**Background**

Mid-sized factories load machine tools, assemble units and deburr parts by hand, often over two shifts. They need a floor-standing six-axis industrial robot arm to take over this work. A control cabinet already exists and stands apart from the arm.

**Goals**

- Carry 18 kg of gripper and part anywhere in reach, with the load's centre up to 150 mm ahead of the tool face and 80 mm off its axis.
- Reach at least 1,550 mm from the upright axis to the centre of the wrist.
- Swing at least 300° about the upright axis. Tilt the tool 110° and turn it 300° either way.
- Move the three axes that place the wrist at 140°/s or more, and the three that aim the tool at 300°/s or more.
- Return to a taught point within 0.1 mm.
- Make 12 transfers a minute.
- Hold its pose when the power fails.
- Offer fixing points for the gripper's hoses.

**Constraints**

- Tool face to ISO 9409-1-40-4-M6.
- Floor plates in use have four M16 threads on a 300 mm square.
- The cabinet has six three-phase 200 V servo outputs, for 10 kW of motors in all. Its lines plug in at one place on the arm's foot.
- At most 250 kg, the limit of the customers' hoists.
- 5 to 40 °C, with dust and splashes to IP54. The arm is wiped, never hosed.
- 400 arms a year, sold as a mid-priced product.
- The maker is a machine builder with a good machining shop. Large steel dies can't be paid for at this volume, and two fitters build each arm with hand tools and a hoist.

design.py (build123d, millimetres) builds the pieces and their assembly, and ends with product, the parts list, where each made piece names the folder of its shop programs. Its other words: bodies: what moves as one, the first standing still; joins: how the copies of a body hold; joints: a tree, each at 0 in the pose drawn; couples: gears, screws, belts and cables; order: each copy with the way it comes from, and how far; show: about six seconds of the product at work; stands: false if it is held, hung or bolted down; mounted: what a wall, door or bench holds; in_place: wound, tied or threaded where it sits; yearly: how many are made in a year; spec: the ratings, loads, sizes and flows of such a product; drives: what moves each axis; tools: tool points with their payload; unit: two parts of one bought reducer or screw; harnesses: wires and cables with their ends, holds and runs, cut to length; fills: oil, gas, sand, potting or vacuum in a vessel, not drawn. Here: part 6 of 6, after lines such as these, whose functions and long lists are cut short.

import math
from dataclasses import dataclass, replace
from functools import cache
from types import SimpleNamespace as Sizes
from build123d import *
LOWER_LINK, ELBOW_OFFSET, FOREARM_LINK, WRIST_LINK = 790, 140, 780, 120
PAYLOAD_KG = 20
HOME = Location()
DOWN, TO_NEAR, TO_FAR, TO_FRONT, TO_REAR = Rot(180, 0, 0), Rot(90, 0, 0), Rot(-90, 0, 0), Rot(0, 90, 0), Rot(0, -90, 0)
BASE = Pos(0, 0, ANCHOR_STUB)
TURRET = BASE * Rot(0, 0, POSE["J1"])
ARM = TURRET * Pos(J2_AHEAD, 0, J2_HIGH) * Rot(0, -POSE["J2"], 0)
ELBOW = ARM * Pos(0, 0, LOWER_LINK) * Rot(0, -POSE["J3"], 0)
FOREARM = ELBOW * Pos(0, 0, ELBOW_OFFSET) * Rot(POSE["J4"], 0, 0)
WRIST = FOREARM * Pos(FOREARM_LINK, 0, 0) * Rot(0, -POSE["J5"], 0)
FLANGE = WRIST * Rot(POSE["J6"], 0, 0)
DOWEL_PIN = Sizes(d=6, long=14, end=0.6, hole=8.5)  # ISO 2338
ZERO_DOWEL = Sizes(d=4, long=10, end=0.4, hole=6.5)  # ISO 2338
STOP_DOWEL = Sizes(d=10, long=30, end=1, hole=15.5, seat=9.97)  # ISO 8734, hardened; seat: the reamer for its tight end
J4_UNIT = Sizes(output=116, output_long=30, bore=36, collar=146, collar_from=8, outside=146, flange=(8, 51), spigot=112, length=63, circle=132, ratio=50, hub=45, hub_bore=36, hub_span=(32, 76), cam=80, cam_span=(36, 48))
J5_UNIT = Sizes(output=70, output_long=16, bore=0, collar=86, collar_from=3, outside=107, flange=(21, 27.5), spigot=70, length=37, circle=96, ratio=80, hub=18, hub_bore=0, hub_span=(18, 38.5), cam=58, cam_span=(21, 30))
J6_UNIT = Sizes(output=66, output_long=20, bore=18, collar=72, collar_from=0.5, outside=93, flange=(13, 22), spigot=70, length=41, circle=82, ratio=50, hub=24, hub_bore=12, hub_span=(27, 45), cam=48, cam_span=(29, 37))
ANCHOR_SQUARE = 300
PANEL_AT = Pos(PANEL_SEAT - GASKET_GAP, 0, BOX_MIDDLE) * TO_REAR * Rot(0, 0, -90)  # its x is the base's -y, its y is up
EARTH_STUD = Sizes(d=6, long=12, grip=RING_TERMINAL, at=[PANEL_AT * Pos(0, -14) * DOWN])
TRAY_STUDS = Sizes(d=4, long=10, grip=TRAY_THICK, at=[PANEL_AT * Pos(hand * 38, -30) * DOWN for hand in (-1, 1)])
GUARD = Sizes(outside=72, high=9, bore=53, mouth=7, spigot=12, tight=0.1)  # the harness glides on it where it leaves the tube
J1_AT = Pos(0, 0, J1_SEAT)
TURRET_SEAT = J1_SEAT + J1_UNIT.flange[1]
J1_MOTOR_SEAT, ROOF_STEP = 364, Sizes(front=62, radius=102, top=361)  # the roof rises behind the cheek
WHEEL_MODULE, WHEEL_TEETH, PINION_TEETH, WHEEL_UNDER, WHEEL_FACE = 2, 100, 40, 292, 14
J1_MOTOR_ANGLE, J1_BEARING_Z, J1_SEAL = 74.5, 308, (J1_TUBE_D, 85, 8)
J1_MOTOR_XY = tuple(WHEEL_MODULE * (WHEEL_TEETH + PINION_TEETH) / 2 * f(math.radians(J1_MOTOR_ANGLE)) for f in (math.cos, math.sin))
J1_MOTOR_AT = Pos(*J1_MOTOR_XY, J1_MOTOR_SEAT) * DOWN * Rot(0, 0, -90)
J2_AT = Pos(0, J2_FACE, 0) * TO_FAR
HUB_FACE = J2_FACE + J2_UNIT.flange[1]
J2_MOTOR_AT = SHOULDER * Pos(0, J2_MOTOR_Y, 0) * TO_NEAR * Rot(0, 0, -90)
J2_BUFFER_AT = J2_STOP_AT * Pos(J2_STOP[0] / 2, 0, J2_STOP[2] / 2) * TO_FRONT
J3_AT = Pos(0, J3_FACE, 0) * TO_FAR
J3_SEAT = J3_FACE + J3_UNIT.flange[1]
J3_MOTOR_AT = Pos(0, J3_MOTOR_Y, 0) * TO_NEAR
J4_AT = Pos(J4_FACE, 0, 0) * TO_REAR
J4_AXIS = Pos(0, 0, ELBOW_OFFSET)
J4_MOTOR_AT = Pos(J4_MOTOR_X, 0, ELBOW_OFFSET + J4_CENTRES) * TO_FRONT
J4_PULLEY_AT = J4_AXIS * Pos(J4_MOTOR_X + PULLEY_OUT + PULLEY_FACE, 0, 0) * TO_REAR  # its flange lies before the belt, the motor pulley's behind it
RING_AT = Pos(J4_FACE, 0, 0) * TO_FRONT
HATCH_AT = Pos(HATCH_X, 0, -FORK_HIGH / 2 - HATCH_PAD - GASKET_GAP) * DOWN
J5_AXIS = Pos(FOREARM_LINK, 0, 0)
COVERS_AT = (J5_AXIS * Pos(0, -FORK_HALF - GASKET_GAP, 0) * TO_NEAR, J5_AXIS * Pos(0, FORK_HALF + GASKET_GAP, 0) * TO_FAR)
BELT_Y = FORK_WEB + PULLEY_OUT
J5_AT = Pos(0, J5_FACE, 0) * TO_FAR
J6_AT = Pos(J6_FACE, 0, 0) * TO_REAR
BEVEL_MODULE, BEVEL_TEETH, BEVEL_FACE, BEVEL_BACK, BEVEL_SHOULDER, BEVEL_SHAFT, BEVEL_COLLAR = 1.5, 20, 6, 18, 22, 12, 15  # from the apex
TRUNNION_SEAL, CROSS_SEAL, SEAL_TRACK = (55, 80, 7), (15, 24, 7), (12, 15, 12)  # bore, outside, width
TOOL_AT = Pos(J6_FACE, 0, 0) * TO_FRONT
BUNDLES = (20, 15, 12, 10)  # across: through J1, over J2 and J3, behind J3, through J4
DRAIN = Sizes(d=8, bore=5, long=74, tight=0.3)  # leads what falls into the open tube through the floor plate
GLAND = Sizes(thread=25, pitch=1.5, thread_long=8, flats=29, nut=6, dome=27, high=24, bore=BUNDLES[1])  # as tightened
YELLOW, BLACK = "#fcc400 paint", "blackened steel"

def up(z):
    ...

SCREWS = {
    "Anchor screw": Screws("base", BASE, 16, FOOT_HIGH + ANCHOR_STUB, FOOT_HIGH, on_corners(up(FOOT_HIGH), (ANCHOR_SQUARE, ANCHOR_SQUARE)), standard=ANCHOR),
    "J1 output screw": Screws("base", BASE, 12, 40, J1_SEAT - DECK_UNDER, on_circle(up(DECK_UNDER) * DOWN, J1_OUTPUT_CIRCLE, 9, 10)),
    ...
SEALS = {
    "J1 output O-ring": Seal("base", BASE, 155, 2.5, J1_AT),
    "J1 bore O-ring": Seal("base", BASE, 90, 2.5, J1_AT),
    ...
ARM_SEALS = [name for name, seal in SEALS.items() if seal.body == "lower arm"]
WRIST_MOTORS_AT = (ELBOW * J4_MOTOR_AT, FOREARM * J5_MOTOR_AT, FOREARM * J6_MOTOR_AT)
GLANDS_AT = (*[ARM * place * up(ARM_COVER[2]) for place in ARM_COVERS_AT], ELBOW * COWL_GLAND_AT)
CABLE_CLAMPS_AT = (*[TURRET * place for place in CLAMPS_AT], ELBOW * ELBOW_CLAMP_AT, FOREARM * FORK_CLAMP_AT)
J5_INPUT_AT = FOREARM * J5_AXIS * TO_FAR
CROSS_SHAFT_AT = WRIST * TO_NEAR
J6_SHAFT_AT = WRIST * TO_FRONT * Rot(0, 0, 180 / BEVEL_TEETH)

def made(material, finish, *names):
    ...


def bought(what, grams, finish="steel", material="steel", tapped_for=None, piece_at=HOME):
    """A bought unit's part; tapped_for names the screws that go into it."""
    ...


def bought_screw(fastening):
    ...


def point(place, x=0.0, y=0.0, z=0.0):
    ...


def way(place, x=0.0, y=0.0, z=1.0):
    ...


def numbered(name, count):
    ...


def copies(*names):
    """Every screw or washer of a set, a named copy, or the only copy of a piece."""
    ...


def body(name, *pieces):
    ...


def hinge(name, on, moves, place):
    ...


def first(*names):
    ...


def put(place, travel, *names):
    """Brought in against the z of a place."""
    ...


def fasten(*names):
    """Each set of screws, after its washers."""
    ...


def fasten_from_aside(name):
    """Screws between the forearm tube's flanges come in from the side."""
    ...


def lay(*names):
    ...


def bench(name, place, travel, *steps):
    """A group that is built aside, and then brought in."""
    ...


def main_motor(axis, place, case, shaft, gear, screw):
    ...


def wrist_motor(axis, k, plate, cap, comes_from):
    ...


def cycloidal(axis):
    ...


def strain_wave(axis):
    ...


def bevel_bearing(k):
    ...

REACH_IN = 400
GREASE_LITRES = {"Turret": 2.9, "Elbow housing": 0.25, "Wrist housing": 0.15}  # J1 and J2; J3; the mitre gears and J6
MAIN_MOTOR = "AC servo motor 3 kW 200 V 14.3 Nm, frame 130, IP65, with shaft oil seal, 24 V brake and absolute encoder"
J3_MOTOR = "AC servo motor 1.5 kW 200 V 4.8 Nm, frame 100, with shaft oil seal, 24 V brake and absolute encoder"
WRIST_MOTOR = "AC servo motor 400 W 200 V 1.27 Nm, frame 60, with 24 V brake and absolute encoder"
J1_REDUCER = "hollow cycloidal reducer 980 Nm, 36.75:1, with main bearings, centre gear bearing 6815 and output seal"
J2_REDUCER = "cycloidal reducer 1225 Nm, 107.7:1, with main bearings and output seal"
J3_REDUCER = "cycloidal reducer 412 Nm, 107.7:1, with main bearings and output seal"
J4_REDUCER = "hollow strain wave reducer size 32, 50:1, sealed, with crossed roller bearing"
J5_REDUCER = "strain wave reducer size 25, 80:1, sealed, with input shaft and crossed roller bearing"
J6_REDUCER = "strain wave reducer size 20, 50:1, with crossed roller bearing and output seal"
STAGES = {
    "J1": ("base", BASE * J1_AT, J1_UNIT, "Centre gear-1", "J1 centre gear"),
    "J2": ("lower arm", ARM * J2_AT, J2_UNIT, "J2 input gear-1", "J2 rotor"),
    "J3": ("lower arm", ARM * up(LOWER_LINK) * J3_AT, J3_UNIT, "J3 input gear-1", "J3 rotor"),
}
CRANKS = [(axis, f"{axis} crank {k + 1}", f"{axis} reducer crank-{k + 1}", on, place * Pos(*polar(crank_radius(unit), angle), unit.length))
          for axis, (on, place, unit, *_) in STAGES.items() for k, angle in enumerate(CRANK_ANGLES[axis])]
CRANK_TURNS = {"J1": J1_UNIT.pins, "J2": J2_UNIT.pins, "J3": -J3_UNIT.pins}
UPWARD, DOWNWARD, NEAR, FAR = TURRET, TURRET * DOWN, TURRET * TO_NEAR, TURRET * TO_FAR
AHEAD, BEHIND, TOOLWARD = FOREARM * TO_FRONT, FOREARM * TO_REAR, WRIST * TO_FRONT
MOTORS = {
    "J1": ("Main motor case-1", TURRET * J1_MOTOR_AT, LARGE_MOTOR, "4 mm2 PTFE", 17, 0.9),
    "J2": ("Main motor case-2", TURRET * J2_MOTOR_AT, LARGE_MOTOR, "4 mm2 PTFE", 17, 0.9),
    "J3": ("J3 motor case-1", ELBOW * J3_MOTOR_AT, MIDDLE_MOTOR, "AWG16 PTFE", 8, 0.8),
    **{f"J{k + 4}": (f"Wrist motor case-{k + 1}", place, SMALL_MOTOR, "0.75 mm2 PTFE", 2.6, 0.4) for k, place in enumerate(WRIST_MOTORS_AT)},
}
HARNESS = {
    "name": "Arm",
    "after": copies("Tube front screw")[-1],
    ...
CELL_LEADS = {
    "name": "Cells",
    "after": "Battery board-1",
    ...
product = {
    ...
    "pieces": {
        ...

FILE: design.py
        **made("case-hardening steel 20MnCr5", "steel", "Centre gear", "J1 wheel", "J1 pinion", "J2 input gear", "J3 input gear", "Cross shaft", "J6 shaft"),
        **made("stainless steel 304", "stainless steel", "Trunnion shim", "Cartridge shim"),
        **made("rubber NBR", "black rubber", "J1 grommet", "Floor gasket", "Panel gasket", "Inlet gasket", "Arm gasket", "Cowl gasket", "Rear gasket", "Side gasket", "Cover gasket", "Hatch gasket"),
        **made("rubber PU", "black rubber", "J1 buffer"),
        **made("rubber PU", "#b0a070 plastic", "J2 buffer"),
        **made("acetal (POM)", "#e0a400 plastic", "Cable guard"),
        **made("FR4", "green", "Battery board"),
        "Main motor case": bought(MAIN_MOTOR, 9600, "black paint"),
        "Main motor shaft": bought(MAIN_MOTOR, 3000, tapped_for="J2 gear screw", piece_at=J2_MOTOR_AT),
        "J3 motor case": bought(J3_MOTOR, 4100, "black paint"),
        "J3 motor shaft": bought(J3_MOTOR, 1300, tapped_for="J3 gear screw", piece_at=J3_MOTOR_AT),
        "Wrist motor case": bought(WRIST_MOTOR, 1300, "black paint"),
        "Wrist motor shaft": bought(WRIST_MOTOR, 400, tapped_for="J4 cap screw", piece_at=J4_MOTOR_AT),
        "J1 reducer case": bought(J1_REDUCER, 9500, YELLOW),
        "J1 reducer carrier": bought(J1_REDUCER, 8850, tapped_for="J1 output screw", piece_at=J1_AT),
        "J1 reducer crank": bought(J1_REDUCER, 250),
        "Pilot bearing inner": bought(J1_REDUCER, 55),
        "Pilot bearing outer": bought(J1_REDUCER, 95),
        "J2 reducer case": bought(J2_REDUCER, 5000, YELLOW),
        "J2 reducer carrier": bought(J2_REDUCER, 7700, tapped_for="J2 output screw", piece_at=J2_AT),
        "J2 reducer crank": bought(J2_REDUCER, 400),
        "J3 reducer case": bought(J3_REDUCER, 2000, YELLOW),
        "J3 reducer carrier": bought(J3_REDUCER, 3850, tapped_for="J3 output screw", piece_at=up(LOWER_LINK) * J3_AT),
        "J3 reducer crank": bought(J3_REDUCER, 150),
        "J4 reducer case": bought(J4_REDUCER, 1900, YELLOW, tapped_for="J4 grease plug", piece_at=J4_AXIS * J4_AT),
        "J4 reducer output": bought(J4_REDUCER, 1000, tapped_for="J4 output screw", piece_at=J4_AT),
        "J4 wave generator": bought(J4_REDUCER, 400, tapped_for="J4 pulley screw", piece_at=J4_AXIS * J4_AT),
        "J5 reducer case": bought(J5_REDUCER, 750),
        "J5 reducer output": bought(J5_REDUCER, 450, tapped_for="J5 output screw", piece_at=J5_AT),
        "J5 wave generator": bought(J5_REDUCER, 200, tapped_for="J5 pulley screw", piece_at=J5_AXIS * J5_AT),
        "J6 reducer case": bought(J6_REDUCER, 550, YELLOW),
        "J6 reducer output": bought(J6_REDUCER, 330, tapped_for="Flange screw", piece_at=J6_AT),
        "J6 wave generator": bought(J6_REDUCER, 100),
        "J4 belt": bought("toothed belt 305-5M-9", 11, "black rubber", "rubber"),
        "J5 belt": bought("toothed belt 700-5M-9", 25, "black rubber", "rubber"),
        "J6 belt": bought("toothed belt 540-5M-9", 19, "black rubber", "rubber"),
        **{f"{name} bearing {ring}": {"bought": f"BEARING {number}"} for name, number in (("Centre", 6016), ("Bevel", 6901)) for ring in ("inner", "outer")},
        **{f"Support bearing {ring}": bought("deep groove ball bearing 6911-2RS, 55x80x13", grams) for ring, grams in (("inner", 70), ("outer", 115))},
        **{name: bought("radial shaft seal DIN 3760 A {}x{}x{} NBR".format(*sizes), grams, "black rubber", "rubber NBR")
           for name, sizes, grams in (("J1 oil seal", J1_SEAL, 30), ("Trunnion seal", TRUNNION_SEAL, 22), ("Cross shaft seal", CROSS_SEAL, 4))},
        "Key": bought("parallel key DIN 6885 A 4x4x12", 1.4),
        "Seal track": bought("hardened and ground inner ring IR 12x15x12", 6),
        **{name: {"bought": f"ISO2338 {size.d}x{size.long}"} for name, size in (("Dowel pin", DOWEL_PIN), ("Zero dowel", ZERO_DOWEL))},
        "Stop dowel": bought(f"hardened dowel pin ISO 8734 {STOP_DOWEL.d}x{STOP_DOWEL.long}", 17),
        "Drain pipe": bought(f"rubber tube {DRAIN.bore}x{DRAIN.d}, cut to {DRAIN.long}", 3, "black rubber", "rubber NBR"),
        "J2 grease washer": bought("copper sealing ring DIN 7603 A 10x16", 1, YELLOW, "copper"),
        "End washer": bought("washer 5.5x16x2", 3),
        "Drive stud": bought("grooved drive stud ISO 8746 2x5", 0.2),
        "Inlet socket": bought("heavy-duty bulkhead connector size 16B, modular insert, 250 V", 260, "grey paint", "aluminium"),
        **{f"{axis} cable clamp": bought(f"cushioned cable clamp DIN 3016, {bore} mm", 12, "zinc steel") for axis, bore in zip(MOTORS, BUNDLES)},
        "Cable gland": {**bought("cable gland M25x1.5", 16, "black plastic", "PA6"), "threads": [{"male": True, "d": GLAND.thread, "pitch": GLAND.pitch, "from": [0, 0, 0], "to": [0, 0, -GLAND.thread_long]}]},
        "Cell holder": bought("battery holder 2 x AA with a pair of leads for each cell", 12, "black plastic", "PP"),
        "Cell": bought("lithium cell AA 3.6 V", 18, "blue plastic"),
        "Board spacer": bought("nylon spacer 3.2x6x8", 0.2, "white plastic", "PA6"),
        **{name: {"bought": f"ORING {seal.bore}x{seal.cord}", "material": "rubber NBR"} for name, seal in SEALS.items()},
        **{name: bought_screw(fastening) for name, fastening in SCREWS.items()},
        **{f"{axis} motor washer": bought("spring washer DIN 7980 M8", 1.2, BLACK) for axis in ("J1", "J2", "J3")},
        **{f"{axis} plate washer": {"bought": "ISO7089 M5", "finish": "zinc steel"} for axis in ("J4", "J5", "J6")},
        **{f"{name} stud": {"bought": f"STUD M{size.d}x{size.long}", "finish": "zinc steel"} for name, size in (("Earth", EARTH_STUD), ("Tray", TRAY_STUDS))},
        **{f"{name} nut": {"bought": f"ISO4032 M{size.d}", "finish": "zinc steel"} for name, size in (("Earth", EARTH_STUD), ("Tray", TRAY_STUDS))},
        "Inlet washer": {"bought": "NYLON M4"},
    },
    "bodies": {
        **body("base", "Base"),
        **body("turret", "Turret", "J1 reducer case", "Centre bearing outer", "J1 oil seal", *numbered("Main motor case", 2), "J2 stop block", *numbered("Stop dowel", 2), "J2 buffer", "Cable shelf", "Cable bracket", "J1 cable clamp", "J2 cable clamp", "Rating plate", *numbered("Drive stud", 4), "J2 reducer case"),
        **body("lower arm", "Lower arm", "J2 reducer carrier", "J3 reducer carrier", *numbered("Arm cover", 2), *numbered("Arm gasket", 2), *numbered("Cable gland", 2)),
        **body("elbow", "Elbow housing", "J3 reducer case", "J3 motor case", "J3 stop block", "Cowl lid", "Cowl gasket", "Rear cover", "Rear gasket", "Side plate", "Side gasket", "Zero bar", *numbered("Zero dowel", 2), "Wrist motor case-1", "J4 motor plate", "J4 belt", "J4 reducer case", "Cable gland-3", "J3 cable clamp-1"),
        **body("forearm", "Fork", "Forearm tube", "J4 reducer output", "J4 output ring", "Zero block", "Zero dowel-3", "J4 cable tube", *numbered("Side cover", 2), *numbered("Cover gasket", 2), "Hatch", "Hatch gasket", "Wrist motor case-2", "Wrist motor case-3", *numbered("Tension plate", 2), "J5 belt", "J6 belt", "J5 reducer case", "Bearing cap", "Support bearing outer", "Trunnion seal", *numbered("Dowel pin", 2), "J4 cable clamp-1"),
        **body("wrist", "Wrist housing", "J5 reducer output", "Support bearing inner", "Trunnion", "Trunnion shim", "Cross shaft seal", "Cartridge", "Cartridge shim", *numbered("Bevel bearing outer", 4), "J6 reducer case"),
        **body("flange", "Tool flange", "J6 reducer output"),
        **{name: [copy] for _, name, copy, _, _ in CRANKS},
        **body("J1 centre gear", "Centre gear", "J1 wheel", "Centre bearing inner", "Pilot bearing inner"),
        **body("J1 rotor", "Main motor shaft-1", "J1 pinion"),
        **body("J2 rotor", "Main motor shaft-2", "J2 input gear"),
        **body("J3 rotor", "J3 motor shaft", "J3 input gear"),
        **body("J4 rotor", "Wrist motor shaft-1", "Motor pulley-1", "Nose cap"),
        **body("J5 rotor", "Wrist motor shaft-2", "Motor pulley-2", "Pulley cap-1"),
        **body("J6 rotor", "Wrist motor shaft-3", "Motor pulley-3", "Pulley cap-2"),
        **body("J4 input", "J4 wave generator", "J4 pulley"),
        **body("J5 input", "J5 wave generator", "J5 pulley", "Pulley cap-3"),
        **body("J6 cross shaft", "Cross shaft", "Bevel bearing inner-1", "Bevel bearing inner-2", "Long spacer", "Seal track", "Key-1", "J6 pulley", "Pulley cap-4"),
        **body("J6 input", "J6 shaft", "Bevel bearing inner-3", "Bevel bearing inner-4", *numbered("Short spacer", 2), "Key-2", "J6 wave generator", "End washer"),
    },
    "joins": [
        ["Centre bearing inner-1", "Centre gear-1", "press"],
        ["J1 oil seal-1", "Turret-1", "press"],
        ["J1 grommet-1", "J1 cable tube-1", "press"],
        ["Cable guard-1", "J1 cable tube-1", "press"],
        ["Drain pipe-1", "J1 grommet-1", "press"],
        ["J1 buffer-1", "J1 stop block-1", "press"],
        *[[pin, "Turret-1", "press"] for pin in numbered("Stop dowel", 2)],
        *[[pin, "Elbow housing-1", "press"] for pin in numbered("Zero dowel", 2)],
        ["Zero dowel-3", "J4 output ring-1", "press"],
        ["Dowel pin-1", "J4 output ring-1", "press"],
        ["Dowel pin-2", "Fork-1", "press"],
        ["Trunnion seal-1", "Fork-1", "press"],
        ["Cross shaft seal-1", "Trunnion-1", "press"],
        ["Support bearing inner-1", "Trunnion-1", "press"],
        *[[f"Bevel bearing outer-{k + 1}", seat, "press"] for k, seat in enumerate(2 * ["Trunnion-1"] + 2 * ["Cartridge-1"])],
        *[[stud, "Connector panel-1", "press"] for stud in ("Earth stud-1", *numbered("Tray stud", 2))],
        *[[stud, "Turret-1", "press"] for stud in numbered("Drive stud", 4)],
        *[[cell, "Cell holder-1", "snap"] for cell in numbered("Cell", 2)],
    ],
    "joints": [
        hinge("J1", "base", "turret", TURRET * up(TURRET_SEAT)),
        hinge("J2", "turret", "lower arm", ARM * Pos(0, HUB_FACE, 0) * TO_NEAR),
        hinge("J3", "lower arm", "elbow", ELBOW * Pos(0, J3_SEAT, 0) * TO_NEAR),
        hinge("J4", "elbow", "forearm", FOREARM * RING_AT),
        hinge("J5", "forearm", "wrist", WRIST * TO_NEAR),
        hinge("J6", "wrist", "flange", FLANGE * TOOL_AT),
        *[hinge(name, on, name, place) for _, name, _, on, place in CRANKS],
        hinge("J1 centre gear", "turret", "J1 centre gear", TURRET * up(J1_BEARING_Z)),
        hinge("J1 rotor", "turret", "J1 rotor", TURRET * Pos(*J1_MOTOR_XY, J1_MOTOR_SEAT)),
        hinge("J2 rotor", "turret", "J2 rotor", TURRET * J2_MOTOR_AT * DOWN),
        hinge("J3 rotor", "elbow", "J3 rotor", ELBOW * J3_MOTOR_AT * DOWN),
        hinge("J4 input", "elbow", "J4 input", ELBOW * J4_PULLEY_AT * DOWN),
        hinge("J4 rotor", "elbow", "J4 rotor", WRIST_MOTORS_AT[0]),
        hinge("J5 input", "forearm", "J5 input", J5_INPUT_AT * up(BELT_Y)),
        hinge("J5 rotor", "forearm", "J5 rotor", WRIST_MOTORS_AT[1]),
        hinge("J6 input", "wrist", "J6 input", J6_SHAFT_AT * up(BEVEL_SHOULDER)),
        hinge("J6 cross shaft", "wrist", "J6 cross shaft", CROSS_SHAFT_AT * up(BEVEL_SHOULDER)),
        hinge("J6 rotor", "forearm", "J6 rotor", WRIST_MOTORS_AT[2]),
    ],
    "couples": [
        *[{"follows": name, "drive": axis, "ratio": CRANK_TURNS[axis], "between": [copy, f"{axis} reducer {'carrier' if axis == 'J2' else 'case'}-1"], "unit": True} for axis, name, copy, _, _ in CRANKS],
        # A sun gear's turn counts from the reducer's case, a crank's from its carrier: hence one turn more
        *[{"follows": joint, "drive": f"{axis} crank 1", "ratio": -unit.planet / unit.sun - 1 / unit.pins, "between": [sun, f"{axis} reducer crank-1"]} for axis, (_, _, unit, sun, joint) in STAGES.items()],
        {"follows": "J1 rotor", "drive": "J1 centre gear", "ratio": -WHEEL_TEETH / PINION_TEETH, "between": ["J1 pinion-1", "J1 wheel-1"]},
        {"follows": "J4 input", "drive": "J4", "ratio": -J4_UNIT.ratio, "between": ["J4 wave generator-1", "J4 reducer output-1"], "unit": True},
        {"follows": "J4 rotor", "drive": "J4 input", "between": ["Motor pulley-1", "J4 pulley-1"], "belt": "J4 belt-1"},
        {"follows": "J5 input", "drive": "J5", "ratio": J5_UNIT.ratio, "between": ["J5 wave generator-1", "J5 reducer output-1"], "unit": True},
        {"follows": "J5 rotor", "drive": "J5 input", "between": ["Motor pulley-2", "J5 pulley-1"], "belt": "J5 belt-1"},
        {"follows": "J6 input", "drive": "J6", "ratio": -J6_UNIT.ratio, "between": ["J6 wave generator-1", "J6 reducer output-1"], "unit": True},
        {"follows": "J6 cross shaft", "drive": "J6 input", "ratio": -1, "between": ["Cross shaft-1", "J6 shaft-1"]},
        {"follows": "J6 rotor", "drive": "J6 cross shaft", "between": ["Motor pulley-3", "J6 pulley-1"], "belt": "J6 belt-1"},
    ],
    # Motor torque x ratio x efficiency (0.8 cycloidal, 0.7 strain wave), or the reducer's rating where that is less
    "drives": [
        {"joint": "J1", "by": ["Main motor case-1", "Main motor shaft-1"], "rated": 980, "peak": 2450, "speed": 170, "brake": True},
        {"joint": "J2", "by": ["Main motor case-2", "Main motor shaft-2"], "rated": 1225, "peak": 3060, "speed": 165, "brake": True},
        {"joint": "J3", "by": ["J3 motor case-1", "J3 motor shaft-1"], "rated": 410, "peak": 1030, "speed": 170, "brake": True},
        {"joint": "J4", "by": ["Wrist motor case-1", "Wrist motor shaft-1"], "rated": 70, "peak": 210, "speed": 360, "brake": True},
        {"joint": "J5", "by": ["Wrist motor case-2", "Wrist motor shaft-2"], "rated": 63, "peak": 137, "speed": 360, "brake": True},
        {"joint": "J6", "by": ["Wrist motor case-3", "Wrist motor shaft-3"], "rated": 25, "peak": 56, "speed": 500, "brake": True, "with": "J5"},
    ],
    "harnesses": [HARNESS, CELL_LEADS],
    "fills": [{"in": f"{casting}-1", "of": "gear grease", "litres": litres} for casting, litres in GREASE_LITRES.items()],
    "tools": [{"on": "Tool flange-1", "at": point(FLANGE, WRIST_LINK), "payload_kg": PAYLOAD_KG}],
    # The base lies on an open stand until its floor plate is on
    "order": [
        first("Base"),
        *lay("J1 output O-ring", "J1 bore O-ring", "J1 port O-ring"),
        *bench("turret", UPWARD, 60,
               first("Turret"),
               put(DOWNWARD, 120, "J1 oil seal"),
               *bench("centre gear", DOWNWARD, 120, first("Centre gear"), put(DOWNWARD, 60, "J1 wheel"), *fasten("J1 wheel screw"), put(UPWARD, 40, "Centre bearing inner", "Centre bearing outer")),
               *lay("J1 case O-ring"), put(DOWNWARD, 80, *cycloidal("J1"), "Pilot bearing inner", "Pilot bearing outer"), *fasten("J1 case screw")),
        *fasten("J1 output screw"),
        *lay("J1 tube O-ring"), put(DOWNWARD, REACH_IN, "J1 cable tube"), *fasten("J1 tube screw"),
        {"put": ["Cable guard-1"], "path": [way(TURRET, z=GUARD.spigot + 8), way(NEAR, z=200)]},
        *bench("J1 stop", TO_FRONT, 120, first("J1 stop block"), put(BASE, 30, "J1 buffer")), *fasten("J1 stop screw", "J1 grease outlet"),
        {"put": ["J1 grease inlet-1"], "path": [way(TURRET, z=20), way(NEAR, z=200)]},
        put(UPWARD, REACH_IN, "Cable shelf"), *fasten("Shelf screw"),
        put(NEAR, 250, "Rating plate"), put(NEAR, 250, *numbered("Drive stud", 4)),
        put(FAR, 250, "Cable bracket"), *fasten("Bracket screw"),
        *main_motor("J1", TURRET * J1_MOTOR_AT, "Main motor case-1", "Main motor shaft-1", "J1 pinion", "J1 pinion screw"),
        *lay("J2 case O-ring"), put(NEAR, 250, *cycloidal("J2")), *fasten("J2 case screw", "J2 grease inlet"), put(NEAR, 250, *numbered("Stop dowel", 2)),
        *bench("J2 stop", NEAR, 250, first("J2 stop block"), put(TURRET * J2_BUFFER_AT, 20, "J2 buffer"), *fasten("J2 buffer screw")), *fasten("J2 stop screw"),
        *main_motor("J2", TURRET * J2_MOTOR_AT, "Main motor case-2", "Main motor shaft-2", "J2 input gear", "J2 gear screw"), *fasten("Tie bar"),
        *bench("lower arm", NEAR, 200, first("Lower arm"), *lay(*ARM_SEALS)), *fasten("J2 output screw", "J2 grease plug"),
        *bench("elbow", FAR, 300,
               first("Elbow housing"),
               *lay("J3 case O-ring"), put(NEAR, 80, *cycloidal("J3")), *fasten("J3 case screw", "J3 grease inlet"),
               put(NEAR, 80, "J3 stop block"), *fasten("J3 stop screw"), put(NEAR, 20, *numbered("Zero dowel", 2))),
        *fasten("J3 output screw", "J3 grease outlet"),
        *main_motor("J3", ELBOW * J3_MOTOR_AT, "J3 motor case", "J3 motor shaft", "J3 input gear", "J3 gear screw"),
        *lay("J4 case O-ring"),
        *bench("J4 reducer", AHEAD, 100, first(*strain_wave("J4")), put(BEHIND, 30, "J4 pulley"), *fasten("J4 pulley screw", "J4 grease plug")),
        *fasten("J4 case screw"),
        # The belt is slid onto the large pulley from behind; the motor's pulley enters it slack, and the motor is drawn up by a spring balance through the side opening
        {"put": ["J4 belt-1"], "in_place": "threaded"}, *wrist_motor("J4", 1, "J4 motor plate", "Nose cap", DOWN), *fasten("Belt sight plug", "Belt gauge plug", "Vent plug"),
        *bench("output ring", AHEAD, 40, first("J4 output ring"), *lay("J4 output O-ring"), put(AHEAD, 20, "Dowel pin-1"), put(NEAR, 20, "Zero dowel-3")), *fasten("J4 output screw"),
        put(AHEAD, 150, "J4 cable tube"), *fasten("Liner screw"),
        put(NEAR, 200, "Zero bar", "Zero block"), *fasten("Zero bar screw", "Zero block screw"),
        *lay("Tube rear O-ring"), put(AHEAD, 40, "Forearm tube"), *fasten_from_aside("Tube rear screw"), *lay("Tube front O-ring"),

        *bench("fork", AHEAD, 40,
               first("Fork"), put(BEHIND, 20, "Dowel pin-2"),
               *bench("wrist", AHEAD, 200, first("Wrist housing"), *lay("J5 output O-ring"), *fasten("Wrist grease inlet", "Wrist grease outlet")),
               *lay("J5 case O-ring"), put(FAR, 80, *strain_wave("J5")), *fasten("J5 case screw", "J5 output screw"),
               put(TOOLWARD, 80, "Cartridge shim"),
               *bench("cartridge", TOOLWARD, 120,
                      first("Cartridge"), put(TOOLWARD * DOWN, 20, *bevel_bearing(3)), put(TOOLWARD * DOWN, 80, "J6 shaft"),
                      put(TOOLWARD, 60, "Short spacer-1"), put(TOOLWARD, 60, *bevel_bearing(4)), put(TOOLWARD, 60, "Short spacer-2"), put(J6_SHAFT_AT * TO_FRONT, 40, "Key-2")),
               *fasten("Cartridge screw"),
               put(NEAR, 80, "Trunnion shim"),
               *bench("trunnion", NEAR, 120,
                      first("Trunnion"), put(FAR, 20, *bevel_bearing(1)), put(FAR, 90, "Cross shaft"),
                      put(NEAR, 70, "Long spacer"), put(NEAR, 40, *bevel_bearing(2)), put(NEAR, 40, "Seal track"), put(NEAR, 40, "Cross shaft seal"),
                      put(CROSS_SHAFT_AT * TO_FRONT, 50, "Key-1"), put(FAR, 30, "Trunnion O-ring")),
               *fasten("Trunnion screw"),
               put(NEAR, 60, "Trunnion seal"), put(NEAR, 60, "Support bearing inner", "Support bearing outer"), put(NEAR, 40, "Bearing cap"), *fasten("Bearing cap screw"),
               *lay("J6 case O-ring"), put(TOOLWARD, 60, *strain_wave("J6")), *fasten("J6 case screw"), put(TOOLWARD, 60, "End washer"), *fasten("J6 shaft screw"),
               *bench("tool flange", TOOLWARD, 30, first("Tool flange"), *lay("Flange O-ring")), *fasten("Flange screw"),
               put(FAR, 30, "J5 pulley"), put(FAR, 20, "Pulley cap-3"), *fasten("J5 pulley screw"),
               put(NEAR, 30, "J6 pulley"), put(NEAR, 20, "Pulley cap-4"), *fasten("J6 pulley screw"),
               *wrist_motor("J5", 2, "Tension plate-1", "Pulley cap-1", HOME), *wrist_motor("J6", 3, "Tension plate-2", "Pulley cap-2", HOME),
               {"put": ["J5 belt-1", "J6 belt-1"], "in_place": "threaded"}),
        *fasten_from_aside("Tube front screw"),
        # The harness is drawn in from below while all is open, and takes up the loose glands, arm covers and their gaskets on its way; then what holds it is closed
        put(DOWNWARD, 30, "J1 grommet"), put(DOWNWARD, 100, "Drain pipe"), *fasten("Base earth screw", "Arm earth screw"),
        put(FAR, 20, "J1 cable clamp", "J2 cable clamp"), {"put": ["J1 clamp screw-1"], "path": [way(FAR, z=20), way(TURRET, z=200)]}, *fasten("J2 clamp screw"),
        {"put": ["J3 cable clamp-1"], "path": [way(ELBOW, 0, 3, 0), way(ELBOW, z=88), way(ELBOW, -150, 0, 0)]}, *fasten("Elbow tie bar"),
        {"put": ["J4 cable clamp-1"], "path": [way(CABLE_CLAMPS_AT[3], -10, 0, 1), way(CABLE_CLAMPS_AT[3], z=60)]}, *fasten("Fork clamp screw"),
        put(FAR, REACH_IN, *numbered("Arm gasket", 2)), put(FAR, REACH_IN, *numbered("Arm cover", 2)), *fasten("Arm cover screw"),
        put(PANEL_AT, 60, "Panel gasket"),
        *bench("panel", PANEL_AT, 160,
               first("Connector panel"), put(PANEL_AT, 20, "Earth stud"), put(PANEL_AT, 20, *numbered("Tray stud", 2)), put(PANEL_AT * DOWN, 15, "Earth nut"),
               put(PANEL_AT * DOWN, 40, "Battery tray"), put(PANEL_AT * DOWN, 15, *numbered("Tray nut", 2)),
               put(BASE, 120, "Cell holder"), *fasten("Holder screw"), put(BASE, 120, *numbered("Cell", 2)),
               put(BASE, 120, *numbered("Board spacer", 4)), put(BASE, 120, "Battery board"), *fasten("Board screw", "Tray tie bar"),
               put(PANEL_AT, 40, "Inlet gasket"), put(PANEL_AT, 40, "Inlet socket"), *fasten("Inlet screw")),
        *fasten("Panel screw"),
        *[put(place, 60, f"Cable gland-{k + 1}") for k, place in enumerate(GLANDS_AT)],
        *[step for k, place in enumerate(COVERS_AT) for step in (put(FOREARM * place, 200, f"Cover gasket-{k + 1}"), put(FOREARM * place, 200, f"Side cover-{k + 1}"))],
        *fasten("Near cover screw", "Far cover screw"),
        put(FOREARM * HATCH_AT, 40, "Hatch gasket"), put(FOREARM * HATCH_AT, 40, "Hatch"), *fasten("Hatch screw"),
        put(BEHIND, 150, "Rear gasket"), put(BEHIND, 150, "Rear cover"), *fasten("Rear cover screw"),
        put(NEAR, 200, "Side gasket"), put(NEAR, 200, "Side plate"), *fasten("Side plate screw"),
        put(FAR, 100, "Cowl gasket"), put(FAR, 100, "Cowl lid"), *fasten("Cowl screw"),
        put(DOWNWARD, 30, "Floor gasket"), put(DOWNWARD, 30, "Floor plate"), *fasten("Floor screw"),
        *[{"put": [copy], "path": [way(BASE, z=40), way(BASE, 3 * seat.position.X, 3 * seat.position.Y, 0)]} for copy, seat in zip(copies("Anchor screw"), SCREWS["Anchor screw"].seats)],
    ],
    "show": [
        {"move": {"J1": -35, "J2": -60, "J3": 10, "J5": -101}, "seconds": 1.5},
        {"move": {"J1": 20, "J2": -25, "J3": 5, "J5": -125, "J6": 180}, "seconds": 1.2},
        {"move": {"J1": 140, "J2": -50, "J3": 30, "J4": 150, "J5": 20, "J6": -180}, "seconds": 1.8},
        {"move": {"J1": 0, "J2": 0, "J3": 0, "J4": 0, "J5": 0, "J6": 0}, "seconds": 1.8},
    ],
    "stands": False,
    "mounted": copies("Base", "Anchor screw"),
    "spec": {"grams": 204000, "volts": 200, "watts": 8700, "ip": 54, "range_c": [0, 45], "mates": [["Tool flange-1", "PCD 40"], ["Base-1", f"holes {ANCHOR_SQUARE}"]]},
}
